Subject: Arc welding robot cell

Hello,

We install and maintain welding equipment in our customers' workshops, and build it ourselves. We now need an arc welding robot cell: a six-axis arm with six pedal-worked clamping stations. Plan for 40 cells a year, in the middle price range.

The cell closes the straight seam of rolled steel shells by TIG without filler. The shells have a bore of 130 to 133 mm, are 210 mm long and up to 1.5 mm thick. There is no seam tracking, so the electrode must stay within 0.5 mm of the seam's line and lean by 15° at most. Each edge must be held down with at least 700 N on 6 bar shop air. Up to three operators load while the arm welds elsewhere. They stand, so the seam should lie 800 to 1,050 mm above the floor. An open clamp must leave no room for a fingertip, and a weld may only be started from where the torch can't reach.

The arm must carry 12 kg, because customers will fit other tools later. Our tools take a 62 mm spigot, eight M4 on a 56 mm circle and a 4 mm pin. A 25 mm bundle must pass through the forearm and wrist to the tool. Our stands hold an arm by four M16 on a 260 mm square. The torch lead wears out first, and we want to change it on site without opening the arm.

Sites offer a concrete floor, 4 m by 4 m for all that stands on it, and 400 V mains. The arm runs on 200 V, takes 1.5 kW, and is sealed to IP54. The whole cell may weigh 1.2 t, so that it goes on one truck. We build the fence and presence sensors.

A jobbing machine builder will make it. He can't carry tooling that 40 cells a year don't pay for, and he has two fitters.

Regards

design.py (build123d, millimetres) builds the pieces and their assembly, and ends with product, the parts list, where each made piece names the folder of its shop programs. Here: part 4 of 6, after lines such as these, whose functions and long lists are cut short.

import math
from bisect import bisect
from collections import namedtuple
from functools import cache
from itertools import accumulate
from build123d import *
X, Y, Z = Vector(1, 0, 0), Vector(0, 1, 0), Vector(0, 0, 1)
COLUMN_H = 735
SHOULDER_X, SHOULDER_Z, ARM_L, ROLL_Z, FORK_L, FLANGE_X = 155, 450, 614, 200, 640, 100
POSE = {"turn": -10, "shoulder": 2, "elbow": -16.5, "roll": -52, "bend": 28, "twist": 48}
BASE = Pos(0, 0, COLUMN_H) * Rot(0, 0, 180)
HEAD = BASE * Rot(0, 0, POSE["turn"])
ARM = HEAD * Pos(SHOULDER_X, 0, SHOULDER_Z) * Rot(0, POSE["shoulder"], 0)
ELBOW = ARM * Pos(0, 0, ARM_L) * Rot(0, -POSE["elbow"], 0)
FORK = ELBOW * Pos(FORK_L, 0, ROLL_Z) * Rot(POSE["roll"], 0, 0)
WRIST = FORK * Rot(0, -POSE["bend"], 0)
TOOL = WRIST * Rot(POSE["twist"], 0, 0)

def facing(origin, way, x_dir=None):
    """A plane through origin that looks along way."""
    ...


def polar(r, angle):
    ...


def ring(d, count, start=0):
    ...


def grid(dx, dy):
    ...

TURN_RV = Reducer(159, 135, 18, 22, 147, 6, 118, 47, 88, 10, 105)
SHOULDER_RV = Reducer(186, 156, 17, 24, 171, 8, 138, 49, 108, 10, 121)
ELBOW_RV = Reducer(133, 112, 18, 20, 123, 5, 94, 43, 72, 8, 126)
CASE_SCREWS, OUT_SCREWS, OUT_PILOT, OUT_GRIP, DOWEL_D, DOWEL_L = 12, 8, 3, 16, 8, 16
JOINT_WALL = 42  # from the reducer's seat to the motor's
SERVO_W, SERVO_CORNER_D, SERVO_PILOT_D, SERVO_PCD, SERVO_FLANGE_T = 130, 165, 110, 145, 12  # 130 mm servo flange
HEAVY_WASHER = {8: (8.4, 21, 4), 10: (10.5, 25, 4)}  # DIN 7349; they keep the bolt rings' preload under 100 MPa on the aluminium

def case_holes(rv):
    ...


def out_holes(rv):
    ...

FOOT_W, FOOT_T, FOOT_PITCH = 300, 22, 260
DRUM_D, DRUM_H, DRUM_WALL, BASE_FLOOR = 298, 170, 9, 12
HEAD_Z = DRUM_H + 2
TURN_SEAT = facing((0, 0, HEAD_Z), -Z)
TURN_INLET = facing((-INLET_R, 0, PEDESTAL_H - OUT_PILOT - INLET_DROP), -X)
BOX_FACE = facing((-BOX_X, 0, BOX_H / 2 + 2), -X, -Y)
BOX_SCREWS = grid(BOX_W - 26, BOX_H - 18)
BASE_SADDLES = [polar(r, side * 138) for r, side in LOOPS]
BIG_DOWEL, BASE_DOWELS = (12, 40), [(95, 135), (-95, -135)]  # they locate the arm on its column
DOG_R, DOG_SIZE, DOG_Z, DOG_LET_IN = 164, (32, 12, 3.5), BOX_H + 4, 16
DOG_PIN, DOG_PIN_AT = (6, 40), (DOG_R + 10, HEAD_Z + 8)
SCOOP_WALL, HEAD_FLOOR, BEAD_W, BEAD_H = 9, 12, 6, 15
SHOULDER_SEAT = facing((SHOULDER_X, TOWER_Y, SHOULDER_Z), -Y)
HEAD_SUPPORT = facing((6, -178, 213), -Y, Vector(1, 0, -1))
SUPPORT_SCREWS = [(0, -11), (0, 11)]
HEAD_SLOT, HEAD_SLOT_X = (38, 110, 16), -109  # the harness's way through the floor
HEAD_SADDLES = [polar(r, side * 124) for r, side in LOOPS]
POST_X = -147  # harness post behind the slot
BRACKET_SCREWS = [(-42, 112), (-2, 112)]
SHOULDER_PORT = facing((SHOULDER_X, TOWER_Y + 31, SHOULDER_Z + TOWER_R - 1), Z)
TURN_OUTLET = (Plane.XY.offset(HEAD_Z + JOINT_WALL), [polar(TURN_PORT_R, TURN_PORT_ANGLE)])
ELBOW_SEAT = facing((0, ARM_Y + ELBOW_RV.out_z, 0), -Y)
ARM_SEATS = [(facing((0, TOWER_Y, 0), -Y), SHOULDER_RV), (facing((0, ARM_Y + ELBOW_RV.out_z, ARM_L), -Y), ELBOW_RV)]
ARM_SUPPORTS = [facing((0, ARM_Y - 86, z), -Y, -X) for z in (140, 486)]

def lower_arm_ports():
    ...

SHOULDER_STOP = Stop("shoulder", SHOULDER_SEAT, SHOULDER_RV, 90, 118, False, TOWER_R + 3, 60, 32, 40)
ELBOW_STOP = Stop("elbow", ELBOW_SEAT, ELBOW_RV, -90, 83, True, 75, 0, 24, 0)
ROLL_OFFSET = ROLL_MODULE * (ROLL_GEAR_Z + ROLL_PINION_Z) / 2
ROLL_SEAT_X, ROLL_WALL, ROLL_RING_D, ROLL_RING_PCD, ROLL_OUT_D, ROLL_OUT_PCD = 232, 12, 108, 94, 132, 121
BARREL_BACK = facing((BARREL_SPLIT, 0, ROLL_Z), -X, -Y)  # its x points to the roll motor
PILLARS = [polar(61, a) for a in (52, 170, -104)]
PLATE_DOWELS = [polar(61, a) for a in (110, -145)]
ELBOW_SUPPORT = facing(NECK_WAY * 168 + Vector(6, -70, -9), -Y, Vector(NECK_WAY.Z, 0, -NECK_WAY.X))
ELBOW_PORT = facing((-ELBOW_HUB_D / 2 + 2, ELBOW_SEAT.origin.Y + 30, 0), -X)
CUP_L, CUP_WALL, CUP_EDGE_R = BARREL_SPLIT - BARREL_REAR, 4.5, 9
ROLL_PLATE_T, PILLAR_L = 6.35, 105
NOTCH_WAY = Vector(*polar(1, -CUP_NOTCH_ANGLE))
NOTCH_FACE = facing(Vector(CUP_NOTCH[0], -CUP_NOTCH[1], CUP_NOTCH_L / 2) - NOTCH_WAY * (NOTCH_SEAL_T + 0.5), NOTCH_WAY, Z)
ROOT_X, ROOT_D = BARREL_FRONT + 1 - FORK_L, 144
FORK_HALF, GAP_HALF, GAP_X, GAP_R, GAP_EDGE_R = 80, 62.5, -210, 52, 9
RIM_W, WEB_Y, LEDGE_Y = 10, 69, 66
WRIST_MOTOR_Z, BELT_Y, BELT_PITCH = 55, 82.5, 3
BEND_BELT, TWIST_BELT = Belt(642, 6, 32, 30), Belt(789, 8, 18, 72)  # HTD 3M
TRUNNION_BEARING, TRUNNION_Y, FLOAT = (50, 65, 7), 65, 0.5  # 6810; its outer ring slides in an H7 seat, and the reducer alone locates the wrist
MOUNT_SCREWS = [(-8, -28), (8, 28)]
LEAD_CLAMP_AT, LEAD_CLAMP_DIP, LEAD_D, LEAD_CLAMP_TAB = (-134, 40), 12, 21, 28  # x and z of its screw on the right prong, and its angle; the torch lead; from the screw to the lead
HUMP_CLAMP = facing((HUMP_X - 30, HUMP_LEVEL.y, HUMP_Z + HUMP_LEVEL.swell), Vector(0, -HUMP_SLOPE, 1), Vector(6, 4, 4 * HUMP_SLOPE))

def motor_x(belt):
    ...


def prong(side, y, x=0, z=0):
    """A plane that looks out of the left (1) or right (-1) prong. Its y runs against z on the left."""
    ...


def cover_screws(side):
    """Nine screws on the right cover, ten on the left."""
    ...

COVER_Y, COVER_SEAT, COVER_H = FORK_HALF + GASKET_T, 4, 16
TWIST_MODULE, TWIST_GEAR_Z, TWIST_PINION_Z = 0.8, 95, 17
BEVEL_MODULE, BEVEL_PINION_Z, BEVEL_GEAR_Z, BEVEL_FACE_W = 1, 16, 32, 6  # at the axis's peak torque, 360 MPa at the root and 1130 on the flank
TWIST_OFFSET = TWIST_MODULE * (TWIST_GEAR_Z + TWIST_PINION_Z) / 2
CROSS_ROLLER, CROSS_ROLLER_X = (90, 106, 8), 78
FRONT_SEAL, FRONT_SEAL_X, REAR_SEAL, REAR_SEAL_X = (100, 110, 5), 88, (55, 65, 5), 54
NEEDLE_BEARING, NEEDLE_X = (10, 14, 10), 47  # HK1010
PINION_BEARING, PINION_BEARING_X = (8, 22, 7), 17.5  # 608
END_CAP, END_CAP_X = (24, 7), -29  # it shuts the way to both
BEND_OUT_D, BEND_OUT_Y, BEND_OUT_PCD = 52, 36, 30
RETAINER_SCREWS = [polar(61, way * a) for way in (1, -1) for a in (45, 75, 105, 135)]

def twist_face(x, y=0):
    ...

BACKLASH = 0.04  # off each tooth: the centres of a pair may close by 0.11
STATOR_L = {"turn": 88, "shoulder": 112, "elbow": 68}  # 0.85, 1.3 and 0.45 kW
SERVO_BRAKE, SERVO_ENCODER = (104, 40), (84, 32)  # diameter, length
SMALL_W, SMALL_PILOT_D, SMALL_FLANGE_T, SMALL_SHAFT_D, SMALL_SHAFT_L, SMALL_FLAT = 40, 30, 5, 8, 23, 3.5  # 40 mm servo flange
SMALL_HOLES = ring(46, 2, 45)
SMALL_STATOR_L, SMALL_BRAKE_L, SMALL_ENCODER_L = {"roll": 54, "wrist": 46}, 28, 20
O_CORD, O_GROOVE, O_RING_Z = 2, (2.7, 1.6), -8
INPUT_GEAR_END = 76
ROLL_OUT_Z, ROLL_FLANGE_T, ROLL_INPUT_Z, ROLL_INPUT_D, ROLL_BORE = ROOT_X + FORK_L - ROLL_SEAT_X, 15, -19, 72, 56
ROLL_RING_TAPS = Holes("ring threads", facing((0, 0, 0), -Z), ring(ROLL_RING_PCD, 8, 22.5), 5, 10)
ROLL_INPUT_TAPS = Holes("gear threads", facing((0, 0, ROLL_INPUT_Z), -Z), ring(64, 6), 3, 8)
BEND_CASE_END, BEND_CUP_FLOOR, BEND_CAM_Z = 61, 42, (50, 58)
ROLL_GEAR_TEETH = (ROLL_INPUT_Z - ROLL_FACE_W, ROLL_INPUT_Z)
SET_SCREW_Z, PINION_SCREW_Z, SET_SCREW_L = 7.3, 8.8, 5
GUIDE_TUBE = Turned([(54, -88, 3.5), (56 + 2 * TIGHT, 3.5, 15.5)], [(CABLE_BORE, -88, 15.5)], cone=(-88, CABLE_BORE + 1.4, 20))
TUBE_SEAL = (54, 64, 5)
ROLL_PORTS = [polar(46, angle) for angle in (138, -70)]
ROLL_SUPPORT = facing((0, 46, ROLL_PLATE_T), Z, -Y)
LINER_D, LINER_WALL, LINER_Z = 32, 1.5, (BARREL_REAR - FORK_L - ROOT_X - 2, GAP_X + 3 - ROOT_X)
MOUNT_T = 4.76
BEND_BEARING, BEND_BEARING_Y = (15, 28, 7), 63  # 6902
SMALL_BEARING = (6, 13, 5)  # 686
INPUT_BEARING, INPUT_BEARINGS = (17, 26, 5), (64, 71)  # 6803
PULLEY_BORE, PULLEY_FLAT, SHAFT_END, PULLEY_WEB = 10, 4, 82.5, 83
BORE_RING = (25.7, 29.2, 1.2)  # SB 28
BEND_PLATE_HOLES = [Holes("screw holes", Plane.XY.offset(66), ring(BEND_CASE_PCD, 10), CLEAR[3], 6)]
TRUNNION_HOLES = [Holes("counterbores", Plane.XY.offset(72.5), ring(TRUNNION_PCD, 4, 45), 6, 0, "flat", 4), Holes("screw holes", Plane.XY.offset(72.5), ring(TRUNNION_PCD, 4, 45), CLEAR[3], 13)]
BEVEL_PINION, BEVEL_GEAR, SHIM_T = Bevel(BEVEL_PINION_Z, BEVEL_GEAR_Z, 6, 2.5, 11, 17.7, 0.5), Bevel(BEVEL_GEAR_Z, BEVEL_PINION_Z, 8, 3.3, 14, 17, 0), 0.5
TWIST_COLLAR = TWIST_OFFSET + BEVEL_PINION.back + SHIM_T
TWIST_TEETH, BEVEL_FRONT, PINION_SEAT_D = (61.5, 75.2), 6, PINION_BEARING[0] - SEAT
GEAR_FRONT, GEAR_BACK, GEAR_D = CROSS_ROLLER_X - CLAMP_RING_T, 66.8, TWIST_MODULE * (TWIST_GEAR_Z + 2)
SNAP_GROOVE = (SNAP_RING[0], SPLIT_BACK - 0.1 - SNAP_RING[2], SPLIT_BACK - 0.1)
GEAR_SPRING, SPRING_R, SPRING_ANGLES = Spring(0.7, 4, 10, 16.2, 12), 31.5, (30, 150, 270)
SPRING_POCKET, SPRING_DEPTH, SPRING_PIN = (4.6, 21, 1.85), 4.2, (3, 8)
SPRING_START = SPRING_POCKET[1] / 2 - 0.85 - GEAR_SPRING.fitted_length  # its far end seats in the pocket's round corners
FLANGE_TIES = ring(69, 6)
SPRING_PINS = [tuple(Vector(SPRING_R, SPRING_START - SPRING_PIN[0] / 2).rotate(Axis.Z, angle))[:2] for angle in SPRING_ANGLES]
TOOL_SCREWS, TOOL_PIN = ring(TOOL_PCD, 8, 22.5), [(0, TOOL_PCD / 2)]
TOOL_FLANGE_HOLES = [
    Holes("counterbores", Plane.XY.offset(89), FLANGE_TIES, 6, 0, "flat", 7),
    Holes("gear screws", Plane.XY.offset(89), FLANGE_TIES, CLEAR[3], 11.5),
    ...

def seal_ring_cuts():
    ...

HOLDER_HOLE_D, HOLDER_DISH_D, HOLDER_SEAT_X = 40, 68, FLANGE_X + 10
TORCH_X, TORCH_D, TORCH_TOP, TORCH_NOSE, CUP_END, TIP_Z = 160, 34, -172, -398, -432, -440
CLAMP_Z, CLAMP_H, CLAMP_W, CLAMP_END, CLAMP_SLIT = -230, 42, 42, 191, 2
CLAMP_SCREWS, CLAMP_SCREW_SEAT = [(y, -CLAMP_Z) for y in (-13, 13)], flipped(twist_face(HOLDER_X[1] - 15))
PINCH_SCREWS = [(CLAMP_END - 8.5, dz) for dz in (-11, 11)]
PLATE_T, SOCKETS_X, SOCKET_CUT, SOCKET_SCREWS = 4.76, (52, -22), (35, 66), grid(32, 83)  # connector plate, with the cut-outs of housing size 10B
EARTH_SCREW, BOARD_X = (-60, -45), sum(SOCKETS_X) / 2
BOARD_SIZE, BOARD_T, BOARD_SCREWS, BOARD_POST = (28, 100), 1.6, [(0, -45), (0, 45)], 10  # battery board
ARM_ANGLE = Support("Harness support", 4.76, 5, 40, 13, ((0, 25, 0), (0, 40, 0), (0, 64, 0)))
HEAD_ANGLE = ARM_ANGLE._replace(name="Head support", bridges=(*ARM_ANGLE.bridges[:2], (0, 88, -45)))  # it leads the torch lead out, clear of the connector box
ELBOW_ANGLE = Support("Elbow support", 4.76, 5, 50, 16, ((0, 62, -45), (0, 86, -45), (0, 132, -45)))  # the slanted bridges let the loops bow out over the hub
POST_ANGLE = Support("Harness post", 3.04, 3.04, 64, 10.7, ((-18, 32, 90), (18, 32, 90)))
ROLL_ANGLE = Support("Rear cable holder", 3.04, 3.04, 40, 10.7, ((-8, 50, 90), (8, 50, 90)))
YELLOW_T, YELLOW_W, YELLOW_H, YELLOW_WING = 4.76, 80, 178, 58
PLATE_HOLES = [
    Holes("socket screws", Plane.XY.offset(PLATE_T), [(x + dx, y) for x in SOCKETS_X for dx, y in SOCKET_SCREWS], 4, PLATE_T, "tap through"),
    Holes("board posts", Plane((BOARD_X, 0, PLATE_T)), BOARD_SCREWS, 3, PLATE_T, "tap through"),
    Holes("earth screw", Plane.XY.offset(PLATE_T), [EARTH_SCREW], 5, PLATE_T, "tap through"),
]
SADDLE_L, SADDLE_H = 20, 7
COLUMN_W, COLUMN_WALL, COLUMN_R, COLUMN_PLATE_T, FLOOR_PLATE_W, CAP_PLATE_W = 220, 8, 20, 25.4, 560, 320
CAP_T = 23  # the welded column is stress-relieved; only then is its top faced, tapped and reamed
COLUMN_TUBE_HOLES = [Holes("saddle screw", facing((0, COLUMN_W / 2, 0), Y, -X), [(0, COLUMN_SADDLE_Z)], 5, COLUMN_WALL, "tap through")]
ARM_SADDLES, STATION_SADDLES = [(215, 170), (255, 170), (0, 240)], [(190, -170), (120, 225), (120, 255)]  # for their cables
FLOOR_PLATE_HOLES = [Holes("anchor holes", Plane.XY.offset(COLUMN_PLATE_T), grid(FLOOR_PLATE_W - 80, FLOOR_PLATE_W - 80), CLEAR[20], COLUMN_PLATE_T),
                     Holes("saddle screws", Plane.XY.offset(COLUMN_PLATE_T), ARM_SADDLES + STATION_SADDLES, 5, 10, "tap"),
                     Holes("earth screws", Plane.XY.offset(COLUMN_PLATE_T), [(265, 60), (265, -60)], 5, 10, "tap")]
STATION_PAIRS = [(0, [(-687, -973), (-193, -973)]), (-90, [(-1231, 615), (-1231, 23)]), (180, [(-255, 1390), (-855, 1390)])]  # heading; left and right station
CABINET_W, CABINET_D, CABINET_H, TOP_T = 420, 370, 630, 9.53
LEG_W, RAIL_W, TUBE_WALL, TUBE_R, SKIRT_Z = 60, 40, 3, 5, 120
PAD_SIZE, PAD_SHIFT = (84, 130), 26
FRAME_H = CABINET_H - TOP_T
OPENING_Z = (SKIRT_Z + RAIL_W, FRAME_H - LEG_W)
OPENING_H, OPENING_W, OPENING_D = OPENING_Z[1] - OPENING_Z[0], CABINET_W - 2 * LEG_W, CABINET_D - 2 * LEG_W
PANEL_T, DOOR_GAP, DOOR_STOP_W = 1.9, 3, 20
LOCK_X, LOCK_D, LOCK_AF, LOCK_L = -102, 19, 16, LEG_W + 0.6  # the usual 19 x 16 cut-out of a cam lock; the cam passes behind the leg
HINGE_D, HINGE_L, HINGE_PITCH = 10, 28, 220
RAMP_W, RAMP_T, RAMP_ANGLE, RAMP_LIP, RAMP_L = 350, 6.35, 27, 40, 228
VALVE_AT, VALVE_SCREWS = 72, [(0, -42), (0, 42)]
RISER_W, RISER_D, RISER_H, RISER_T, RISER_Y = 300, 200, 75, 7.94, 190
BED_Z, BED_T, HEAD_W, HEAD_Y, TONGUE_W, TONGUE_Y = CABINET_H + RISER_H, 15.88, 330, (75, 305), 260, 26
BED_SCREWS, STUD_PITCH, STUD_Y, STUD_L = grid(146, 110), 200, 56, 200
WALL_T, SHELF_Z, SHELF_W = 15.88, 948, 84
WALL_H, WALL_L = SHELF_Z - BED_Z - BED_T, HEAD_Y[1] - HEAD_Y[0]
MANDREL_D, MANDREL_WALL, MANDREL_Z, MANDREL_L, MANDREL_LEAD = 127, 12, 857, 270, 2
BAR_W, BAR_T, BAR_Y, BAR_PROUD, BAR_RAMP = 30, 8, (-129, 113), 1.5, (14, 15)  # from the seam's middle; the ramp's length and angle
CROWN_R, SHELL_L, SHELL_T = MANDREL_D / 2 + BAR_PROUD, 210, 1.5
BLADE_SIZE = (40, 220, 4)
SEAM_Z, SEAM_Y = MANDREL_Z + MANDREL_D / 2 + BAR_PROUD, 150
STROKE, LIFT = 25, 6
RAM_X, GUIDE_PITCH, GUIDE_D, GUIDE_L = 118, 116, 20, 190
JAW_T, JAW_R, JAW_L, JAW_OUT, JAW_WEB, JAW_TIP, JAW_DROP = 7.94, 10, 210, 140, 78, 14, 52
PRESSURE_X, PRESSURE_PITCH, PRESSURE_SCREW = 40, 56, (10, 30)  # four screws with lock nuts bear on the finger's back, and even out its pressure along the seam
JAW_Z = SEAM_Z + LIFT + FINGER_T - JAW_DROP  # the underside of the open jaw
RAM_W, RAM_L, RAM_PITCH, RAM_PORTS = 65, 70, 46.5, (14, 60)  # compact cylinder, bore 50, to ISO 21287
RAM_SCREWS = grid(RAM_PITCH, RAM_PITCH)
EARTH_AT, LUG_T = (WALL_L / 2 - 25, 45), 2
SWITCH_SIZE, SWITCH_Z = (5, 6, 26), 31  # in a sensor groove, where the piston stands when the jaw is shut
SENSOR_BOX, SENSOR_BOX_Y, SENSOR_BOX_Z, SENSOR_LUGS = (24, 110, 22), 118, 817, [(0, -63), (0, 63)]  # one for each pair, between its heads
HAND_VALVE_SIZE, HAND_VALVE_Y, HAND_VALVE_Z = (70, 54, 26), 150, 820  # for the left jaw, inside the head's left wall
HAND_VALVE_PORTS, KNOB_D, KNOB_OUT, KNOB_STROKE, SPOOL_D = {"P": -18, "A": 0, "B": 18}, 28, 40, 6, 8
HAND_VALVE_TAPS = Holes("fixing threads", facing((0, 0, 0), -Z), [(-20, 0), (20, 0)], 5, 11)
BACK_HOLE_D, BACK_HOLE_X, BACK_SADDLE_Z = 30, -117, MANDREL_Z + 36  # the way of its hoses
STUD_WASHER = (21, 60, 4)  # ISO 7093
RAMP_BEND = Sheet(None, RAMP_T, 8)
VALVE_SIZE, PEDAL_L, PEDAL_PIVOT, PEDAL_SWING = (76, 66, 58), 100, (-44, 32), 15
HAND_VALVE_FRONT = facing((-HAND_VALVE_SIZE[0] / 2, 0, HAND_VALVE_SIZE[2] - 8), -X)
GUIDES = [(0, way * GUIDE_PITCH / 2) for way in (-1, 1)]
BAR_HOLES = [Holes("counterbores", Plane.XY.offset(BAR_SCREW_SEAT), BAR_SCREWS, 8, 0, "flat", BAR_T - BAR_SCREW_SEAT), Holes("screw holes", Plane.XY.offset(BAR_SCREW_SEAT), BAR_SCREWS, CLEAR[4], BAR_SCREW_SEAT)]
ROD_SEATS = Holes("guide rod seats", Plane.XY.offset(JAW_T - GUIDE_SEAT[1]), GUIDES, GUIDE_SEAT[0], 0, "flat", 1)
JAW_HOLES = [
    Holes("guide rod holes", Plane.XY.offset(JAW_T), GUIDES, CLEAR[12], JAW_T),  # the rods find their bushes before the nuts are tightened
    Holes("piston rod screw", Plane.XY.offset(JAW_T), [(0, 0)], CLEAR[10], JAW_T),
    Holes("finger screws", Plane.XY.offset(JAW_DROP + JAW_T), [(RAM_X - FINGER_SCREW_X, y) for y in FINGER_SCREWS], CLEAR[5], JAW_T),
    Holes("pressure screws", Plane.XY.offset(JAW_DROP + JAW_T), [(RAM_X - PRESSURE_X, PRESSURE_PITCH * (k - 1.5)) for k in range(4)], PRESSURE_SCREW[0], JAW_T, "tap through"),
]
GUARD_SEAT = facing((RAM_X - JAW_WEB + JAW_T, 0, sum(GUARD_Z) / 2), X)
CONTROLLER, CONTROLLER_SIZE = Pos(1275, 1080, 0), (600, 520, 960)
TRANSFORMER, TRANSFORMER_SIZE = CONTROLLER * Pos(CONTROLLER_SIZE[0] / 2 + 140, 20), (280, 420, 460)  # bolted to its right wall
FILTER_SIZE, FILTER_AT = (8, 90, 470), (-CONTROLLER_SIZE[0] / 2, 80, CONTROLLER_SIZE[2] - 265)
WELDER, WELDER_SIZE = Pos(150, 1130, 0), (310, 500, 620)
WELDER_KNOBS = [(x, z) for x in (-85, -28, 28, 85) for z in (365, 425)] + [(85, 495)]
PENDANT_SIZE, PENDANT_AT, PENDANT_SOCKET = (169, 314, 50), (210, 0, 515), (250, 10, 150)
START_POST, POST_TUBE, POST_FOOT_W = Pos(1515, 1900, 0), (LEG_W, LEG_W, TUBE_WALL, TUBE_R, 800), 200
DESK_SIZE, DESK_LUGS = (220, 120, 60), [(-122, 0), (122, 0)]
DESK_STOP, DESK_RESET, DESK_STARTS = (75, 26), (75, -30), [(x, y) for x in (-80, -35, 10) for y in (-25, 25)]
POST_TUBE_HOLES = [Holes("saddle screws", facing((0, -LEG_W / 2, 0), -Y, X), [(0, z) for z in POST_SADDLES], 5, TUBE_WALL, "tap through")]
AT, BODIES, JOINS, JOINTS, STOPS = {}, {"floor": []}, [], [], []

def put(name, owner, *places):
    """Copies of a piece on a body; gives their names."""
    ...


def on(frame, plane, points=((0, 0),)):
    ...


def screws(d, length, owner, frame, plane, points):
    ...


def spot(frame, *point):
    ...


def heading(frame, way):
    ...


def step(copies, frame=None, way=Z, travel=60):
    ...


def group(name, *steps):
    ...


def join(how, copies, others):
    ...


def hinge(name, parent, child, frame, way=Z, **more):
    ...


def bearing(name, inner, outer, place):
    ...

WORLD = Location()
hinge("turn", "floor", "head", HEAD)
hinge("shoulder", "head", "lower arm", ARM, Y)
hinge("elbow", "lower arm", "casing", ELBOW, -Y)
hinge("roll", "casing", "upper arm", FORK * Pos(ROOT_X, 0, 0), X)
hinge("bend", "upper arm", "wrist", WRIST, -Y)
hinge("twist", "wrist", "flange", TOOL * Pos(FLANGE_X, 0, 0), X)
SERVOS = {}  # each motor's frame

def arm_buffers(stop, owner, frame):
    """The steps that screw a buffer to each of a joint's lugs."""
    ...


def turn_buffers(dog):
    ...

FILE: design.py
def main_joint(name, rv, frame, seat, turned_to, holder, driven, sockets):
    """A reducer with its motor. Gives the steps that fit the reducer, that bolt on the driven link, and that fit the motor."""
    title, rotor, here, length = name.capitalize(), f"{name} rotor", frame * seat.location, STATOR_L[name]
    motor = SERVOS[name] = frame * facing(seat.offset(-JOINT_WALL).origin, seat.z_dir, sockets).location
    hinge(rotor, holder, rotor, motor)
    output = put(f"{title} reducer output", driven, turned_to)
    dowel = put("Dowel 8x16", driven, turned_to * facing((rv.out_pcd / 2, 0, rv.out_z + DOWEL_L / 2), -Z).location)  # a keyed punch sets its lands along the bolt circle
    reducer = [
        group(f"{name} reducer", step(put(f"{title} reducer case", holder, here) + output), step(put(f"{title} O-ring", holder, here * Pos(0, 0, O_RING_Z)), here, -Z, 20)),
        step([f"@{name} reducer"], here),
        step(screws(rv.case_screw, {5: 30, 6: 35, 8: 40}[rv.case_screw], holder, here, Plane.XY.offset(rv.flange_t), case_holes(rv)), here),
    ]
    heads = Plane.XY.offset(rv.out_z + OUT_GRIP)
    if name == "turn":
        bolts = [step(screws(rv.out_screw, 30, driven, turned_to, heads, out_holes(rv)), here, Z, 150)]
    else:
        bolts = [step(put(f"Heavy washer M{rv.out_screw}", driven, *on(turned_to, heads, out_holes(rv))), here, Z, 90),
                 step(screws(rv.out_screw, 35, driven, turned_to, heads.offset(HEAVY_WASHER[rv.out_screw][2]), out_holes(rv)), here, Z, 90)]
    servo = put(f"{title} motor stator", holder, motor) + put(f"{title} motor rotor", rotor, motor)
    servo += put(f"{title} motor brake", holder, motor * Pos(0, 0, -length)) + put(f"{title} motor encoder", holder, motor * Pos(0, 0, -length - SERVO_BRAKE[1]))
    # The turn motor and its screws come down behind the shoulder ring, beside its stop lug.
    way_in = lambda copies, lift, aside: {"put": copies, "path": [[0, 0, lift], heading(frame, aside), [0, 0, 350]]} if name == "turn" else step(copies, motor, -Z, 380)
    drive = [
        group(f"{name} motor", step(servo), step(put(f"{title} input gear", rotor, motor), motor), step(screws(6, 60, rotor, motor, Plane.XY.offset(INPUT_GEAR_END), [(0, 0)]), motor, Z, 70)),
        way_in([f"@{name} motor"], 87, Vector(-40, 25, 0)),
        way_in(screws(8, 25, holder, motor, facing((0, 0, -SERVO_FLANGE_T), -Z), ring(SERVO_PCD, 4, 45)), 105, Vector(-40, 0, 60)),
    ]
    return reducer, dowel, bolts, drive


def small_servo(title, kind, holder, rotor, motor, turn=0):
    length = SMALL_STATOR_L[kind]
    hinge(rotor, holder, rotor, motor)
    servo = put(f"{title} motor stator", holder, motor) + put(f"{title} motor rotor", rotor, motor * Rot(0, 0, turn))
    return servo + put(f"{title} motor brake", holder, motor * Pos(0, 0, -length)) + put(f"{title} motor encoder", holder, motor * Pos(0, 0, -length - SMALL_BRAKE_L))


def small_servo_screws(holder, motor):
    return step(screws(4, 10, holder, motor, facing((0, 0, -SMALL_FLANGE_T), -Z), [(x, -y) for x, y in SMALL_HOLES]), motor, -Z, 110)


def grub_screw(rotor, shaft, z=SET_SCREW_Z):
    return step(put("Set screw", rotor, *on(shaft, facing((SMALL_FLAT + SET_SCREW_L, 0, z), X))), shaft, X, 30)


SUPPORTS, SADDLES = [], {}  # each with its copy and its place


def harness_support(support, owner, frame, plane):
    place = frame * plane.location
    copy = put(support.name, owner, place)
    SUPPORTS.append((support, copy[0], place))
    return [step(copy, place, Z, 130), step(screws(6, 14, owner, place, Plane.XY.offset(support.t), SUPPORT_SCREWS), place, Z, 130)]


def tie_saddles(name, owner, frame, points, z, way, along=None):
    """One saddle for each bundle; round the turning axis their bridges point to the rear."""
    places = [frame * facing((x, y, z), way, along or Vector(-y, x, 0) * y).location for x, y in points]
    copies = put("Tie saddle", owner, *places)
    fixings = put("Screw M5x10", owner, *[p * Pos(0, 0, 2) for p in places])
    SADDLES[name] = list(zip(copies, places))
    return [step(copies, frame, way, 170), step(fixings, frame, way, 170)]


def earth_studs(frame, holes):
    return step(put("Earth stud", "floor", *on(frame, holes.face.offset(LUG_T), holes.at)), frame)


def column():
    floor, tube = put("Floor plate", "floor", WORLD), put("Column tube", "floor", Pos(0, 0, COLUMN_PLATE_T))
    cap = put("Cap plate", "floor", Pos(0, 0, COLUMN_H - CAP_T))
    seats = [BASE * facing((x, y, -CAP_T), Z, Vector(x, y)).location for x, y in BASE_DOWELS]
    dowels = put("Dowel 12x40", "floor", seats[0]) + put("Diamond pin", "floor", seats[1])
    join("weld", tube, floor + cap)  # MAG fillets all round
    join("press", dowels, cap)
    wall = Pos(0, 0, COLUMN_PLATE_T) * COLUMN_TUBE_HOLES[0].face.location
    return [step(floor), step(tube, WORLD), step(cap, WORLD), step(dowels, WORLD), *tie_saddles("floor plate", "floor", WORLD, ARM_SADDLES, COLUMN_PLATE_T, Z, Y),
            *tie_saddles("column", "floor", WORLD, STATION_SADDLES, COLUMN_PLATE_T, Z, Vector(2, 1)), *tie_saddles("riser", "floor", wall, COLUMN_TUBE_HOLES[0].at, 0, Z, Y), earth_studs(WORLD, FLOOR_PLATE_HOLES[2])]


PLATE = BASE * BOX_FACE.location
BOARD = PLATE * facing((BOARD_X, 0, -BOARD_POST), -Z).location


def connector_plate():
    plate = put("Connector plate", "floor", PLATE)
    return [
        group("connector plate", step(plate),
              step(put("Base socket", "floor", *[PLATE * Pos(x, 0, PLATE_T) for x in SOCKETS_X]), PLATE),
              step(screws(4, 8, "floor", PLATE, Plane.XY.offset(PLATE_T + 4), PLATE_HOLES[0].at), PLATE),
              step(put("Board post", "floor", *on(BOARD, Plane.XY.offset(-BOARD_POST), BOARD_SCREWS)), BOARD),
              step(put("Battery board", "floor", BOARD), BOARD),
              step(screws(3, 6, "floor", BOARD, Plane.XY.offset(BOARD_T), BOARD_SCREWS), BOARD)),
        step(["@connector plate"], PLATE),
        step(screws(5, 12, "floor", PLATE, Plane.XY.offset(PLATE_T), BOX_SCREWS), PLATE),
        earth_studs(PLATE, PLATE_HOLES[2]),
    ]


def main_axes():
    base, head, arm, casing = put("Base", "floor", BASE), put("Turning head", "head", HEAD), put("Lower arm", "lower arm", ARM), put("Elbow casing", "casing", ELBOW)
    turn, turn_dowel, turn_bolts, turn_motor = main_joint("turn", TURN_RV, HEAD, TURN_SEAT, BASE * TURN_SEAT.location, "head", "floor", -X)
    shoulder, shoulder_dowel, shoulder_bolts, shoulder_motor = main_joint("shoulder", SHOULDER_RV, HEAD, SHOULDER_SEAT, ARM * ARM_SEATS[0][0].location, "head", "lower arm", -X)
    elbow, elbow_dowel, elbow_bolts, elbow_motor = main_joint("elbow", ELBOW_RV, ELBOW, ELBOW_SEAT, ARM * ARM_SEATS[1][0].location, "casing", "lower arm", X)
    join("press", turn_dowel, base)
    join("press", shoulder_dowel + elbow_dowel, arm)
    dog, pin = put("Stop dog", "head", HEAD * Pos(DOG_R, 0, DOG_Z)), put("Spring pin", "head", *on(HEAD, facing((DOG_PIN_AT[0], -DOG_PIN[1] / 2, DOG_PIN_AT[1]), Y)))
    felt, slot_seal = put("Felt ring", "floor", BASE * Pos(0, 0, DRUM_H)), put("Slot seal", "head", HEAD * Pos(HEAD_SLOT_X, 0, HEAD_Z + 1))
    join("press", pin, head + dog)
    join("glue", felt, base)
    join("glue", slot_seal, head)
    floor = HEAD_Z + HEAD_FLOOR
    bracket = HEAD * Pos((BRACKET_SCREWS[0][0] + BRACKET_SCREWS[1][0]) / 2, BRACKET_SCREWS[0][1], floor) * Rot(0, 0, 90)
    return [
        group("head", step(head), step(dog + slot_seal, HEAD, -Z), step(pin, HEAD, -Y), *turn, *tie_saddles("under", "head", HEAD, HEAD_SADDLES, HEAD_Z, -Z), *harness_support(POST_ANGLE, "head", HEAD, Plane((POST_X, 0, floor))), *shoulder, *turn_motor, *shoulder_motor,
              step(put("Grease plug", "head", *on(HEAD, SHOULDER_PORT), *on(HEAD, *TURN_OUTLET)), HEAD), *harness_support(HEAD_ANGLE, "head", HEAD, HEAD_SUPPORT), *arm_buffers(SHOULDER_STOP, "head", HEAD)),
        group("base", step(base), step(turn_dowel + felt, BASE), step(put("Grease plug", "floor", *on(BASE, TURN_INLET)), BASE, -X),
              *turn_buffers(dog[0]), *tie_saddles("base", "floor", BASE, BASE_SADDLES, BASE_FLOOR, Z), step(["@head"], BASE, Z, 100), *turn_bolts),
        step(["@base"], BASE),
        *[{"put": screws(16, 45, "floor", BASE, Plane.XY.offset(FOOT_T - 2), [(x, y)]), "path": [[0, 0, 60], heading(BASE, Vector(x, y))]} for x, y in grid(FOOT_PITCH, FOOT_PITCH)],
        step(put("Transport bracket", "head", bracket), HEAD, Z, 120),
        step(screws(8, 16, "head", HEAD, Plane.XY.offset(floor + YELLOW_T), BRACKET_SCREWS), HEAD),
        group("lower arm", step(arm), step(shoulder_dowel + elbow_dowel, ARM, Y), step(put("Grease plug", "lower arm", *[ARM * port.face.location for port in lower_arm_ports()]), ARM, -Y),
              *[s for plane in ARM_SUPPORTS for s in harness_support(ARM_ANGLE, "lower arm", ARM, plane)]),
        step(["@lower arm"], ARM, -Y, 14),
        *shoulder_bolts,
        group("elbow", step(casing), *arm_buffers(ELBOW_STOP, "casing", ELBOW), *elbow, *elbow_motor, step(put("Grease plug", "casing", *on(ELBOW, ELBOW_PORT)), ELBOW, -X), *harness_support(ELBOW_ANGLE, "casing", ELBOW, ELBOW_SUPPORT)),
        step(["@elbow"], ELBOW, Y, 200),
        *elbow_bolts,
    ]


TAKE_UP = math.degrees(2 * BACKLASH / (TWIST_MODULE * TWIST_GEAR_Z))  # the play on one flank, as an angle of the twist gear
PINION_ANGLE = -(POSE["twist"] + TAKE_UP) * TWIST_GEAR_Z / TWIST_PINION_Z
TWIST_INPUT = WRIST * prong(1, 0).location * Rot(0, 0, -PINION_ANGLE * BEVEL_GEAR_Z / BEVEL_PINION_Z)
CUP = ELBOW * BARREL_BACK.location
*PLATE_PINS, FLANGE_PIN = put("Dowel 4x12", "casing", *on(CUP, Plane.XY.offset(-6), PLATE_DOWELS)) + put("Dowel 4x12", "flange", *on(TOOL, twist_face(FLANGE_X - 5.5), TOOL_PIN))

def wrist():
    still, moving = WRIST * twist_face(0).location, TOOL * twist_face(0).location
    beside = WRIST * twist_face(0, TWIST_OFFSET).location * Rot(0, 0, PINION_ANGLE)
    hinge("twist pinion", "wrist", "twist pinion", beside)
    housing, pinion, bevel = put("Wrist body", "wrist", WRIST), put("Twist pinion", "twist pinion", beside), put("Bevel gear", "twist pinion", beside)
    ball, needles = bearing("Bearing 608", "twist pinion", "wrist", beside * Pos(0, 0, PINION_BEARING_X)), put("Needle bearing", "wrist", beside * Pos(0, 0, NEEDLE_X))
    cap, rear_seal = put("End cap", "wrist", beside * Pos(0, 0, END_CAP_X)), put("Rear wrist seal", "wrist", still * Pos(0, 0, REAR_SEAL_X))
    roller = bearing("Crossed roller", "flange", "wrist", still * Pos(0, 0, CROSS_ROLLER_X))
    seal_ring, front_seal = put("Seal ring", "wrist", still), put("Front wrist seal", "wrist", still * Pos(0, 0, FRONT_SEAL_X + FRONT_SEAL[2]) * Rot(180, 0, 0))
    gear, pins = put("Twist gear", "flange", moving), put("Dowel 3x8", "flange", *on(moving, Plane.XY.offset(GEAR_BACK - SPRING_PIN[1] / 2), SPRING_PINS))
    springs = put("Gear spring", "flange", *[moving * Rot(0, 0, angle) * facing((SPRING_R, SPRING_START, GEAR_BACK - SPRING_DEPTH / 2), Y).location for angle in SPRING_ANGLES])
    loose_half, clip = put("Split gear", "flange", moving * Rot(0, 0, 2 * TAKE_UP)), put("Snap ring", "flange", moving * Pos(0, 0, SNAP_GROOVE[1]))
    wave = put("Wave washer", "wrist", beside * Pos(0, 0, PINION_BEARING_X + PINION_BEARING[2]))
    join("press", rear_seal + needles + cap, housing)
    join("press", front_seal, seal_ring)
    join("press", pins, gear)
    join("press", [FLANGE_PIN], ["Tool flange-1"])  # while the bare flange lies with its back on the anvil
    join("snap", clip, gear)
    from_the_side = lambda copies, back: {"put": copies, "path": [heading(WRIST, X * -back), heading(WRIST, Y * 50)]}
    return [
        group("twist gear", step(gear), step(pins, still, -Z), step(springs, still, -Z), step(loose_half, still, -Z), step(clip, still, -Z)),
        group("flange", step(put("Tool flange", "flange", moving)), step([FLANGE_PIN], still), step(roller[0] + roller[1], still, -Z), step(put("Clamp ring", "flange", moving * Pos(0, 0, GEAR_FRONT)), still, -Z),
              step(["@twist gear"], still, -Z), step(screws(3, 20, "flange", moving, TOOL_FLANGE_HOLES[0].face, FLANGE_TIES), still)),
        group("seal ring", step(seal_ring), step(front_seal, still)),
        group("wrist", step(housing), step(rear_seal, still), step(needles, still, -Z, 100), step(wave, still, -Z, 70), step(ball[0] + ball[1], still, -Z, 70), step(pinion, still, Z, 90),
              step(put("Shim 8x14", "twist pinion", beside * Pos(0, 0, BEVEL_GEAR.back)), still, -Z), from_the_side(bevel, 11),
              step(put("Washer M4", "twist pinion", beside * Pos(0, 0, BEVEL_FRONT - 1)), still, -Z), step(screws(4, 8, "twist pinion", beside, facing((0, 0, BEVEL_FRONT - 1), -Z), [(0, 0)]), still, -Z),
              step(cap, still, -Z), step(["@flange"], still), step(["@seal ring"], still), step(screws(3, 12, "wrist", still, seal_ring_cuts()[0].face, RETAINER_SCREWS), still)),
    ]


def belt_drive(name, side, belt, shaft):
    """A wrist motor on its mount, both pulleys and the belt."""
    title, rotor, driven = name.capitalize(), f"{name} rotor", f"{name} input"
    motor = SERVOS[name] = FORK * prong(side, LEDGE_Y, motor_x(belt), WRIST_MOTOR_Z).location
    run = FORK * facing((0, 0, 0), Y * side, Vector(motor_x(belt), 0, WRIST_MOTOR_Z)).location
    return [
        step(put(f"{title} pulley", driven, shaft), motor),
        step(put("Pulley washer", driven, shaft * Pos(0, 0, PULLEY_WEB)), motor),
        step(screws(4, 10, driven, shaft, Plane.XY.offset(PULLEY_WEB + 1), [(0, 0)]), motor),
        group(f"{name} motor", step(small_servo("Wrist", "wrist", "upper arm", rotor, motor)), step(put("Motor mount", "upper arm", motor), motor), small_servo_screws("upper arm", motor),
              step(put(f"{title} motor pulley", rotor, motor * Pos(0, 0, -LEDGE_Y)), motor), grub_screw(rotor, motor)),
        step([f"@{name} motor"], motor, Z, 120),
        step(screws(4, 10, "upper arm", motor, Plane.XY.offset(MOUNT_T), MOUNT_SCREWS), motor),
        {"put": put(f"{title} belt", "upper arm", run), "in_place": "wound"},  # it is slipped over the pulleys and tensioned by the motor mount's slots
    ]


def upper_arm():
    right, left, root = FORK * prong(-1, 0).location, WRIST * prong(1, 0).location, FORK * twist_face(ROOT_X).location
    hinge("bend input", "upper arm", "bend input", right)
    hinge("twist input", "wrist", "twist input", left)
    arm, tube = put("Upper arm", "upper arm", FORK), put("Guide tube", "upper arm", root)
    bush = put("Guide tube bush", "upper arm", root * Pos(0, 0, GUIDE_TUBE.outside[0][1]))
    liner, mouth = put("Liner", "upper arm", root), put("Liner grommet", "upper arm", root * Pos(0, 0, LINER_Z[1]))
    trunnion, twist_shaft = put("Bearing housing", "wrist", left), put("Twist shaft", "twist input", TWIST_INPUT)
    bevel = put("Bevel pinion", "twist input", TWIST_INPUT * Pos(0, 0, TWIST_OFFSET))
    support = bearing("Bearing 6810", "wrist", "upper arm", left * Pos(0, 0, TRUNNION_Y))
    near, far = (bearing("Bearing 6803", "twist input", "wrist", left * Pos(0, 0, y)) for y in INPUT_BEARINGS)
    cup, bend_shaft, cam, plate = put("Bend reducer output", "wrist", WRIST * prong(-1, 0).location), put("Bend shaft", "bend input", right), put("Bend wave generator", "bend input", right), put("Bend bearing plate", "upper arm", right)
    nose = bearing("Bearing 686", "bend input", "wrist", right * Pos(0, 0, BEND_CUP_FLOOR - SMALL_BEARING[2]))
    main = bearing("Bearing 6902", "bend input", "upper arm", right * Pos(0, 0, BEND_BEARING_Y))
    for pressed, seat in ((tube + mouth, arm), (mouth, liner), (bush, tube), (support[0], trunnion), (near[0] + far[0], twist_shaft), (nose[0] + main[0], bend_shaft), (main[1], plate)):
        join("press", pressed, seat)
    clip = put("Bore snap ring", "upper arm", right * Pos(0, 0, BEND_BEARING_Y - BORE_RING[2]))
    join("snap", clip, plate)
    join("glue", bevel, twist_shaft)  # retaining compound on both D seats
    join("glue", cam, bend_shaft)
    fixed, turning = ELBOW * facing((ROLL_SEAT_X, 0, ROLL_Z), X, -Y).location, root * Pos(0, 0, -ROLL_OUT_Z)
    hinge("roll input", "casing", "roll input", fixed)
    return [
        group("twist shaft", step(twist_shaft), step(near[0] + near[1], left), step(put("Shim 6x12", "twist input", left * Pos(0, 0, TWIST_COLLAR - SHIM_T)), left, -Z), step(bevel, left, -Z)),
        group("twist input", step(trunnion), step(support[0] + support[1], left, -Z), step(["@twist shaft"], left, -Z), step(put("Input spacer", "twist input", left), left), step(far[0] + far[1], left)),
        group("bend bearing", step(plate), step(main[0] + main[1], right, -Z), step(clip, right, -Z)),
        group("bend input", step(bend_shaft), step(["@bend bearing"], right), step(cam, right, -Z), step(nose[0] + nose[1], right, -Z)),
        group("upper arm", step(arm), step(tube, root, -Z), step(bush, root, -Z), step(mouth, root), step(liner, root, -Z, 370), step(["@wrist"], FORK, X, 120),
              step(put("Bend reducer ring", "upper arm", right) + cup, right),
              step(screws(4, 16, "wrist", WRIST, prong(-1, BEND_CUP_FLOOR), ring(BEND_OUT_PCD, 8)), right), step(["@bend input"], right),
              step(screws(3, 20, "upper arm", right, BEND_PLATE_HOLES[0].face, BEND_PLATE_HOLES[0].at), right),
              step(["@twist input"], left), step(screws(3, 20, "wrist", left, TRUNNION_HOLES[0].face, TRUNNION_HOLES[0].at), left),
              *belt_drive("bend", -1, BEND_BELT, right), *belt_drive("twist", 1, TWIST_BELT, TWIST_INPUT),
              step(put("Roll reducer ring", "casing", fixed) + put("Roll reducer output", "upper arm", turning) + put("Roll wave generator", "roll input", fixed), root, -Z, 210),
              step(screws(5, 25, "upper arm", root, facing((0, 0, -ROLL_FLANGE_T), -Z), ring(ROLL_OUT_PCD, 8, 22.5)), root, -Z)),
        step(["@upper arm"], ELBOW, X, 210),
        step(screws(5, 20, "casing", fixed, facing((0, 0, -ROLL_WALL), -Z), ROLL_RING_TAPS.at), ELBOW, -X),
        step(put("Roll gear", "roll input", fixed), ELBOW, -X, 160),
        step(screws(3, 14, "roll input", fixed, facing((0, 0, ROLL_GEAR_TEETH[0]), -Z), ROLL_INPUT_TAPS.at), ELBOW, -X),
    ]


def roll_motor():
    motor = SERVOS["roll"] = CUP * facing((ROLL_OFFSET, 0, ROLL_PLATE_T), -Z).location
    shaft = motor * Rot(0, 0, -90)
    plate, seal = put("Roll motor plate", "casing", CUP), put("Guide tube seal", "casing", CUP * Pos(0, 0, TUBE_SEAL[2] + 0.5) * Rot(180, 0, 0))
    join("press", seal, plate)
    join("press", PLATE_PINS, ["Elbow casing-1"])
    return [
        group("roll motor", step(plate), step(seal, CUP), step(small_servo("Roll", "roll", "casing", "roll rotor", motor, -90), CUP), small_servo_screws("casing", motor),
              step(put("Roll pinion", "roll rotor", shaft), motor), grub_screw("roll rotor", shaft, PINION_SCREW_Z)),
        step(PLATE_PINS, CUP, Z, 20),
        step(["@roll motor"], CUP, Z, 140),
        step(put("Grease plug", "casing", *on(CUP, Plane.XY.offset(ROLL_PLATE_T), ROLL_PORTS)), CUP, Z, 30),
        *harness_support(ROLL_ANGLE, "casing", CUP, ROLL_SUPPORT),
        step(put("Cover pillar", "casing", *on(CUP, Plane.XY.offset(ROLL_PLATE_T), PILLARS)), CUP, Z, 30),
    ]


def covers():
    cover, seal, lip = put("Motor cover", "casing", CUP), put("Notch seal", "casing", *on(CUP, NOTCH_FACE)), put("Liner seal", "casing", CUP * Pos(0, 0, CUP_L) * Rot(180, 0, 0))
    join("glue", seal, cover)
    join("press", lip, cover)
    steps = [step(cover, CUP, Z, 130), step(screws(5, 12, "casing", CUP, Plane.XY.offset(CUP_L), PILLARS) + lip, CUP), step(seal, CUP, NOTCH_WAY, 20)]
    for side, name in ((1, "Left"), (-1, "Right")):
        steps += [step(put(f"{name} gasket", "upper arm", *on(FORK, prong(side, FORK_HALF))), FORK, Y * side), step(put(f"{name} cover", "upper arm", FORK), FORK, Y * side),
                  step(screws(4, 12, "upper arm", FORK, prong(side, COVER_Y + COVER_SEAT), cover_screws(side)), FORK, Y * side)]
    return steps


TORCH = TOOL * Pos(TORCH_X, 0, 0)
LEAD_CLAMPS = {"hump": FORK * HUMP_CLAMP.location, "prong": FORK * facing((LEAD_CLAMP_AT[0], -GAP_HALF, LEAD_CLAMP_AT[1]), Y, -X).location * Rot(0, 0, LEAD_CLAMP_DIP)}


def torch():
    clamp, handle = put("Torch clamp", "flange", TOOL), put("Torch body", "flange", TORCH)
    join("clamp", clamp, handle)
    return [
        *[step(put(name, "upper arm", place * Pos(0, 0, z)), place, Z, 30) for place in LEAD_CLAMPS.values() for name, z in (("Lead clamp", 0), ("Screw M5x10", 2))],
        step(put("Torch bracket", "flange", TOOL), TOOL, X),
        step(screws(4, 16, "flange", TOOL, twist_face(HOLDER_SEAT_X), TOOL_SCREWS), TOOL, X),
        step(clamp, TOOL, X),
        step(screws(6, 25, "flange", TOOL, CLAMP_SCREW_SEAT, CLAMP_SCREWS), TOOL, -X),
        step(handle + [put(name, "flange", TORCH)[0] for name in ("Torch gland", "Torch boot", "Torch cup", "Tungsten electrode")], TOOL, Z, 240),
        step(screws(5, 40, "flange", TOOL, prong(-1, CLAMP_W / 2, 0, CLAMP_Z), PINCH_SCREWS), TOOL, -Y),
    ]


Station = namedtuple("Station", "frame ramp valve valve_place hand_valve hand_place rams ram_places switches earth_screws")
STATIONS = []


def cabinet(n, here):
    """The welded frame with its panels, pedal plate and door. All seams are MAG stitch welds."""
    weld = lambda name, *planes: put(name, "floor", *[here * p.location for p in planes])
    x, mid = (CABINET_W - LEG_W) / 2, sum(OPENING_Z) / 2
    corners = [(way * x, y) for y in (LEG_W / 2, CABINET_D - LEG_W / 2) for way in (-1, 1)]
    top = weld("Table top", Plane((0, CABINET_D / 2, FRAME_H)))
    legs = weld("Leg", *[Plane((x, y, TOP_T)) for x, y in corners])
    feet = weld("Foot", *[facing((x, y - way * PAD_SHIFT, 0), Z, X * way) for (x, y), way in zip(corners, (1, 1, -1, -1))])
    levels = ((FRAME_H - LEG_W / 2, RAIL_W / 2, Z), (SKIRT_Z + RAIL_W / 2, LEG_W / 2, None))
    rails = [weld("Cross rail", *[facing((-OPENING_W / 2, y, z), X, across) for y in (inset, CABINET_D - inset)])
             + weld("Side rail", *[facing((way * (CABINET_W / 2 - inset), LEG_W, z), Y, across) for way in (-1, 1)]) for z, inset, across in levels]
    panels = weld("Back panel", facing((0, CABINET_D - TUBE_R, mid), -Y)) + weld("Side panel", *[facing((way * (CABINET_W / 2 - TUBE_R), CABINET_D / 2, mid), X * -way) for way in (-1, 1)])
    nuts = weld("Weld nut", *[facing((way * STUD_PITCH / 2, STUD_Y, FRAME_H), -Z) for way in (-1, 1)])
    stop = weld("Door stop", facing(((DOOR_STOP_W - OPENING_W) / 2, PANEL_T, mid + 100), Y))
    run, rise = polar(1, RAMP_ANGLE)
    slope = facing((0, -RAMP_T - RAMP_BEND.radius * (1 + rise), RAMP_L * rise), Vector(0, -rise, run), Vector(0, run, rise))
    ramp, riser = weld("Pedal plate", slope), weld("Riser", facing((-RISER_W / 2, RISER_Y, CABINET_H), X, Z))
    pivots = [here * Pos((OPENING_W - DOOR_GAP) / 2, -HINGE_D / 2 - 0.5, mid + way * HINGE_PITCH / 2) for way in (-1, 1)]
    door, lock, face = f"door {n}", f"lock {n}", here * facing((0, 0, mid), -Y).location
    pins, sockets, leaf = put("Hinge pin half", "floor", *pivots), put("Hinge socket half", door, *pivots), put("Door", door, face * Pos(0, 0, -PANEL_T))
    barrel, spindle, cam = (put(f"Lock {part}", owner, face * Pos(LOCK_X, 0)) for part, owner in (("housing", door), ("spindle", lock), ("cam", lock)))
    nut = put("Lock nut", door, face * Pos(LOCK_X, 0, -PANEL_T - 4))
    hinge(door, "floor", door, pivots[0], range=[0, 100], after={lock: 90}, holds_by="hand", lifts_off=True)
    hinge(lock, door, lock, face * Pos(LOCK_X, 0), range=[0, 90], holds_by=barrel + spindle)
    STOPS.append({"joint": door, "at": 0, "between": leaf + stop})
    join("weld", legs + riser + nuts, top)
    for k, pair in enumerate(([0, 1], [2, 3], [0, 2], [1, 3])):
        join("weld", [rails[0][k], rails[1][k]] + (panels[k - 1:k] if k else ramp), [legs[i] for i in pair])
        join("weld", [feet[k]], [legs[k]])
    join("weld", stop, legs[:1])
    join("weld", pins, legs[1:2])
    join("weld", sockets, leaf)
    return here * slope.location, [
        group(f"cabinet {n}", step(top), step(legs + nuts, here, -Z), step(rails[0], here, -Z, 620), step(rails[1][:2], here, -Z, 200), step(rails[1][2:], here, -Z, 200), step(feet, here, -Z), step(stop, here, -Y),
              *[step([panel], here, way) for panel, way in zip(panels, (Y, -X, X))], step(ramp + pins, here, -Y), step(riser, here)),
        step([f"@cabinet {n}"], here),
        group(door, step(leaf), step(sockets, here, -Y), step(barrel + spindle, here, -Y, 80), step(nut, here, Y, 80)),
        {"put": [f"@{door}"], "turn": {"at": spot(pivots[0], 0, 0, 0), "axis": [0, 0, 1], "angle": 90}, "path": [[0, 0, 25], heading(here, Y * -60)]},
        {"put": cam, "path": [heading(here, Y * 20), heading(here, X * 110), [0, 0, SKIRT_Z / 2 - mid], heading(here, Y * CABINET_D)]},
    ]


SENSOR_FACE = facing((HEAD_W / 2, SENSOR_BOX_Y, SENSOR_BOX_Z), X)


def sensor_box(place):
    return [step(put("Sensor box", "floor", place), place), step(screws(5, 12, "floor", place, Plane.XY.offset(4), SENSOR_LUGS), place)]


def station(here, feeds_neighbour):
    n = len(STATIONS) + 1
    slope, steps = cabinet(n, here)
    valve_place, pedal = slope * Pos(-VALVE_AT, 0, RAMP_T), f"pedal {n}"
    valve = put("Pedal valve with tee" if feeds_neighbour else "Pedal valve", "floor", valve_place)
    hinge(pedal, "floor", pedal, valve_place * Pos(PEDAL_PIVOT[0], 0, PEDAL_PIVOT[1]), -Y, range=[0, PEDAL_SWING], holds_by=valve + [f"Pedal-{n}"])  # the valve's own spring lifts it again
    mid, deck, studs = SHELF_Z - WALL_H / 2, SHELF_Z + WALL_T, [(way * STUD_PITCH / 2, STUD_Y) for way in (-1, 1)]
    bed = put("Head bed", "floor", here * Pos(0, 0, BED_Z))
    sides = put("Head side", "floor", *[here * facing((x, sum(HEAD_Y) / 2, mid), X).location for x in (-HEAD_W / 2, HEAD_W / 2 - WALL_T)])
    back, mandrel = put("Head back", "floor", *on(here, facing((0, HEAD_Y[1], mid), -Y))), put("Mandrel", "floor", here * Pos(0, 0, MANDREL_Z))
    shelves = put("Head shelf", "floor", here * Pos(-RAM_X, SEAM_Y, deck) * Rot(0, 180, 0), here * Pos(RAM_X, SEAM_Y, SHELF_Z))
    collar = put("End stop", "floor", *on(here, facing((0, SEAM_Y + SHELL_L / 2, MANDREL_Z), Y)))
    join("weld", sides + back, bed)  # MAG fillets; the bar's groove and the bushes' seats are cut afterwards
    join("weld", collar, mandrel)
    join("weld", sides + mandrel, back)
    bar = here * Pos(0, SEAM_Y, SEAM_Z - BAR_T)
    earth = put("Screw M8x12", "floor", *[here * facing((way * (HEAD_W / 2 + LUG_T), sum(HEAD_Y) / 2 + EARTH_AT[0], mid + EARTH_AT[1]), X * way).location for way in (-1, 1)])
    steps += [
        step(valve + put("Pedal", pedal, valve_place), slope),
        step(screws(6, 12, "floor", valve_place, Plane.XY.offset(5), VALVE_SCREWS), slope),
        step(put("Levelling stud", "floor", *on(here, Plane.XY.offset(FRAME_H + STUD_L - 24), studs)), here),
        *[step(put("Nut M20", "floor", *on(here, Plane.XY.offset(BED_Z - 18 * k), studs)), here, Z, 150) for k in (2, 1)],  # the lower one locks the upper
        group(f"clamp head {n}", step(bed), step(back, here), step(mandrel, here, -Y), step(collar, here, -Y, 260), step(sides, here, Z, 240), step(shelves, here)),
        step([f"@clamp head {n}"], here, Z, 120),
        step(screws(8, 25, "floor", here, Plane((0, RISER_Y, BED_Z + BED_T)), BED_SCREWS), here, Z, 280),
        *[{"put": put(name, "floor", *on(here, Plane.XY.offset(BED_Z + BED_T + z), studs)), "path": [[0, 0, 78 - z], heading(here, Y * -300)]} for name, z in (("Washer M20", 0), ("Nut M20", STUD_WASHER[2]))],
        step(put("Backing bar", "floor", bar), here),
        step(screws(4, 8, "floor", bar, BAR_HOLES[0].face, BAR_HOLES[0].at), here),
        *tie_saddles(f"back {n}", "floor", here * facing((0, HEAD_Y[1], BACK_SADDLE_Z), Y).location, [(-SADDLE_L, 0)], 0, Z, X),
    ]
    rams, ram_places, switches = [], [], []
    for k, (way, name) in enumerate(((-1, "left"), (1, "right"))):
        jaw, axis = f"{name} jaw {n}", here * Pos(way * RAM_X, SEAM_Y) * Rot(0, 0, 90 + 90 * way)
        plate, ram_place = axis * Pos(0, 0, JAW_Z), axis * Pos(0, 0, deck) * Rot(0, 0, 90)
        bushes, finger = put("Guide bush", "floor", *on(axis, Plane.XY.offset(deck), GUIDES)), put("Finger", jaw, axis * Pos(RAM_X, 0, SEAM_Z + LIFT))
        ram, piston = put("Cylinder", "floor", ram_place), put("Piston rod", jaw, ram_place)
        switches += put("Jaw switch", "floor", ram_place * Pos(-way * (RAM_W / 2 - 3), 10, SWITCH_Z) * Rot(0, 0, 90 + 90 * way))
        join("clamp", switches[-1:], ram)
        join("weld", [shelves[k]], [sides[k]] + back)
        join("press", bushes, [shelves[k]])
        cranked, guard = put("Jaw", jaw, plate), put("Jaw guard", jaw, plate * GUARD_SEAT.location)
        join("weld", guard, cranked)
        JOINTS.append({"name": jaw, "type": "slide", "on": "floor", "moves": jaw, "at": spot(ram_place, 0, 0, 0), "axis": [0, 0, -1], "range": [0, LIFT]})
        STOPS.extend([{"joint": jaw, "at": 0, "between": piston + ram}, {"joint": jaw, "at": LIFT, "between": finger + [f"Backing bar-{n}"]}])
        rams.append(ram + piston)
        ram_places.append(ram_place)
        steps += [
            step(bushes, here, Z, 100),
            group(jaw, group(f"{jaw} plate", step(cranked), step(guard, plate, X)), step(finger), step([f"@{jaw} plate"], here), step(screws(5, 14, jaw, plate, JAW_HOLES[2].face, JAW_HOLES[2].at), here),
                  step(put("Nut M10", jaw, *on(plate, JAW_HOLES[3].face, JAW_HOLES[3].at)), here),
                  step(put("Pressure screw", jaw, *on(plate, JAW_HOLES[3].face.offset(PRESSURE_SCREW[1] - JAW_T), JAW_HOLES[3].at)), here)),
            step([f"@{jaw}"], here, -Y, 300),
            step(put("Guide rod", jaw, *on(plate, ROD_SEATS.face, GUIDES)), here, Z, 110),
            step(put("Nut M12", jaw, *on(plate, facing((0, 0, 0), -Z), GUIDES)), here, -Z, 30),
            step(ram + piston, here, Z, 130),
            step(screws(6, 80, "floor", ram_place, Plane.XY.offset(RAM_L), RAM_SCREWS), here, Z, 90),
            {"put": screws(10, 20, jaw, plate, facing((0, 0, 0), -Z), [(0, 0)]), "path": [[0, 0, -40], heading(here, Y * -300)]},
            step([earth[k]], here, X * way, 30),
            step(switches[-1:], here),
        ]
    hand_place, knob = here * facing((WALL_T - HEAD_W / 2, HAND_VALVE_Y, HAND_VALVE_Z), X).location, f"knob {n}"
    front = hand_place * HAND_VALVE_FRONT.location
    hand_valve, blade = put("Hand valve", "floor", hand_place) + put("Valve knob", knob, front), put("Setting blade", "floor", here * Pos(0, TONGUE_Y - 15 + BLADE_SIZE[1] / 2, BED_Z + BED_T))
    JOINTS.append({"name": knob, "type": "slide", "on": "floor", "moves": knob, "at": spot(front, 0, 0, 0), "axis": heading(front, -Z), "range": [0, KNOB_STROKE], "holds_by": hand_valve})
    STOPS.extend({"joint": knob, "at": end, "between": hand_valve} for end in (0, KNOB_STROKE))
    join("rests", blade, bed)
    steps += [step(hand_valve, here, -Y, 180), step(screws(5, 25, "floor", hand_place, HAND_VALVE_TAPS.face.offset(WALL_T), HAND_VALVE_TAPS.at), here, -X, 30), step(blade, here, -Y, 260)]
    if not feeds_neighbour:
        steps += sensor_box(here * SENSOR_FACE.location)
    STATIONS.append(Station(here, f"Pedal plate-{n}", valve[0], valve_place, hand_valve[0], hand_place, rams, ram_places, switches, earth))
    return steps


DESK = START_POST * Pos(0, 0, TOP_T + POST_TUBE[4] + RAMP_T)


def start_post():
    foot, tube, top = put("Post foot", "floor", START_POST), put("Post tube", "floor", START_POST * Pos(0, 0, TOP_T)), put("Post top", "floor", DESK * Pos(0, 0, -RAMP_T))
    lid = Plane.XY.offset(DESK_SIZE[2])
    desk = put("Start desk", "floor", DESK) + put("Desk stop button", "floor", *on(DESK, lid, [DESK_STOP])) + put("Reset button", "floor", *on(DESK, lid, [DESK_RESET])) + put("Start button", "floor", *on(DESK, lid, DESK_STARTS))
    join("weld", tube, foot + top)  # MAG fillets
    wall = START_POST * Pos(0, 0, TOP_T) * POST_TUBE_HOLES[0].face.location
    saddles = [s for name, at in zip(("post top", "post foot"), POST_TUBE_HOLES[0].at) for s in tie_saddles(name, "floor", wall, [at], 0, Z, Y)]
    return [group("start post", step(foot), step(tube, WORLD), step(top, WORLD)), step(["@start post"], WORLD), *saddles, step(desk, WORLD), step(screws(5, 10, "floor", DESK, Plane.XY.offset(4), DESK_LUGS), WORLD)]


def flattened(steps):
    """Groups are built before the group or step that takes them."""
    out = []
    for s in steps:
        if "group" in s:
            out += flattened([inner for inner in s["steps"] if "group" in inner])
            s = group(s["group"], *[inner for inner in s["steps"] if "group" not in inner])
        out.append(s)
    return out


ORDER = column() + main_axes() + wrist() + upper_arm() + roll_motor() + connector_plate() + covers() + torch()
for angle, pair in STATION_PAIRS:
    for place, feeds in zip(pair, (False, True)):
        ORDER += station(Pos(*place) * Rot(0, 0, angle), feeds)
PENDANT = CONTROLLER * facing(PENDANT_AT, -Y).location

ORDER = flattened(ORDER + start_post()) + [
    step(put("Controller", "floor", CONTROLLER) + put("Controller panel", "floor", CONTROLLER) + put("Stop button", "floor", *on(CONTROLLER, facing((215, 0, CONTROLLER_SIZE[2] - 105), -Y)))
         + put("Air filter", "floor", CONTROLLER * Pos(FILTER_AT)) + put("Interface box", "floor", CONTROLLER * Pos(0, 0, CONTROLLER_SIZE[2])) + put("Transformer", "floor", TRANSFORMER)
         + put("Pendant", "floor", PENDANT) + put("Pendant screen", "floor", PENDANT) + put("Pendant stop button", "floor", PENDANT * Pos(56, 132, PENDANT_SIZE[2])), WORLD),
    step(put("Welding source", "floor", WELDER) + put("Welding source fascia", "floor", WELDER) + put("Welding source panel", "floor", WELDER)
         + put("Welding source knob", "floor", *on(WELDER, Plane.XZ.offset(4), WELDER_KNOBS)) + put("Welding source handle", "floor", WELDER * Pos(0, 90, WELDER_SIZE[2])), WORLD),
]


# ================================================================ Wiring
# Rails, all from the controller (3 x 200 V from its 400 V transformer, 1.5 kVA, 15 A breaker):
#   U, V, W   one amplifier for each motor; rated currents as in MOTOR_WIRES, peaks of three times that for seconds
#   +24 V     one brake output for each motor, 0.4 A on the main axes and 0.25 A on the wrist axes; the brakes close without it
#   +5 V      0.15 A for each absolute encoder, which answers its amplifier on a screened pair
#   battery   3.6 V from a fused 2.6 Ah lithium cell, 20 uA for each encoder: it keeps the turn counts for 21000 hours without the controller
#   inputs    24 V, fused at 1 A for each cable: a switch on each cylinder that closes when its jaw is shut; six start buttons and the reset on the post
#   guards    24 V, 1 A for the user's presence sensors; a two-channel zone-clear input for each pair of stations, and one for the gate
# The stop buttons on the controller, the pendant and the post lie in series with the gate, in two channels. They open the contactors before the amplifiers
# and the brake supply, and the welding source's enable. A station is started only at the post, and only while its pair's zone is clear and both its jaws are shut.
# The safety unit keeps arm and torch out of a zone that isn't clear; whoever steps into one cancels its starts, and stops arc and arm if they are in it, until the reset on the post.
# A jaw that opens stops them too. The controller switches arc and gas, sets the current, and moves off when the source reports the arc.
# The welding source feeds the torch (minus, 200 A peak, 90 A without end); the return runs from the bar's bare seat through the clamp head to its lugs, and from head to head.
# Shop air at 6 bar feeds two valves at each station, each of which stays as it is set: the pedal works the right cylinder, and the hand valve the left.
MOTOR_WIRES = {"turn": (16, 8.2, 0.4), "shoulder": (14, 12.6, 0.4), "elbow": (18, 5, 0.4), "roll": (22, 1.6, 0.25), "bend": (24, 0.9, 0.25), "twist": (24, 0.9, 0.25)}  # AWG, motor and brake amps
POWER_PINS = (("U", "red"), ("V", "white"), ("W", "blue"), ("PE", "green-yellow"), ("BK+", "orange"), ("BK-", "black"))
ENCODER_PINS = (("D+", "blue", 0.01), ("D-", "white", 0.01), ("SCREEN", "screen", 0), ("5V", "red", 0.15), ("0V", "black", 0.15), ("BAT", "orange", 0.001), ("GND", "grey", 0.001))
STOP_NETS = ("STOP_A1", "STOP_A2", "STOP_B1", "STOP_B2")
STATION_NETS = ("+24V", "0V", "JAW_1", "JAW_2", "JAW_3", "JAW_4")
DESK_NETS = ("+24V", "RESET", *STOP_NETS, *[f"START_{n}" for n in range(1, 7)])
GUARD_NETS = ("+24V", "0V", "GATE_A1", "GATE_A2", "GATE_B1", "GATE_B2", *[f"ZONE_{n}_CLEAR_{channel}" for n in (1, 2, 3) for channel in "AB"])
WELDER_NETS = ("+24V", "0V", "ENABLE_A1", "ENABLE_A2", "ENABLE_B1", "ENABLE_B2", "ARC_ON", "GAS_ON", "CURRENT+", "CURRENT-", "ARC_LIT", "FAULT")
CORE_COLOURS = ("brown", "blue", "white", "green", "pink", "yellow", "black", "grey", "red", "violet", "grey-pink", "red-blue")
AXIS_NUMBER = {name: k for k, name in enumerate(POSE, 1)}
WRIST_AXES = ("bend", "twist")
Bundle = namedtuple("Bundle", "name part side level r")  # its motor part, side of the base, bridge of the supports, and radius
SIGNAL, POWER, WELDING = Bundle("signal", "encoder", -1, 0, 6), Bundle("power", "brake", 1, 1, 6), Bundle("welding", None, 1, 2, 10)


def through(frame, *points):
    return [spot(frame, *p) for p in points]


def wire_end(copy, by, frame, point, out, **more):
    return {"on": copy, "by": by, "at": spot(frame, *point), "out": heading(frame, out), **more}
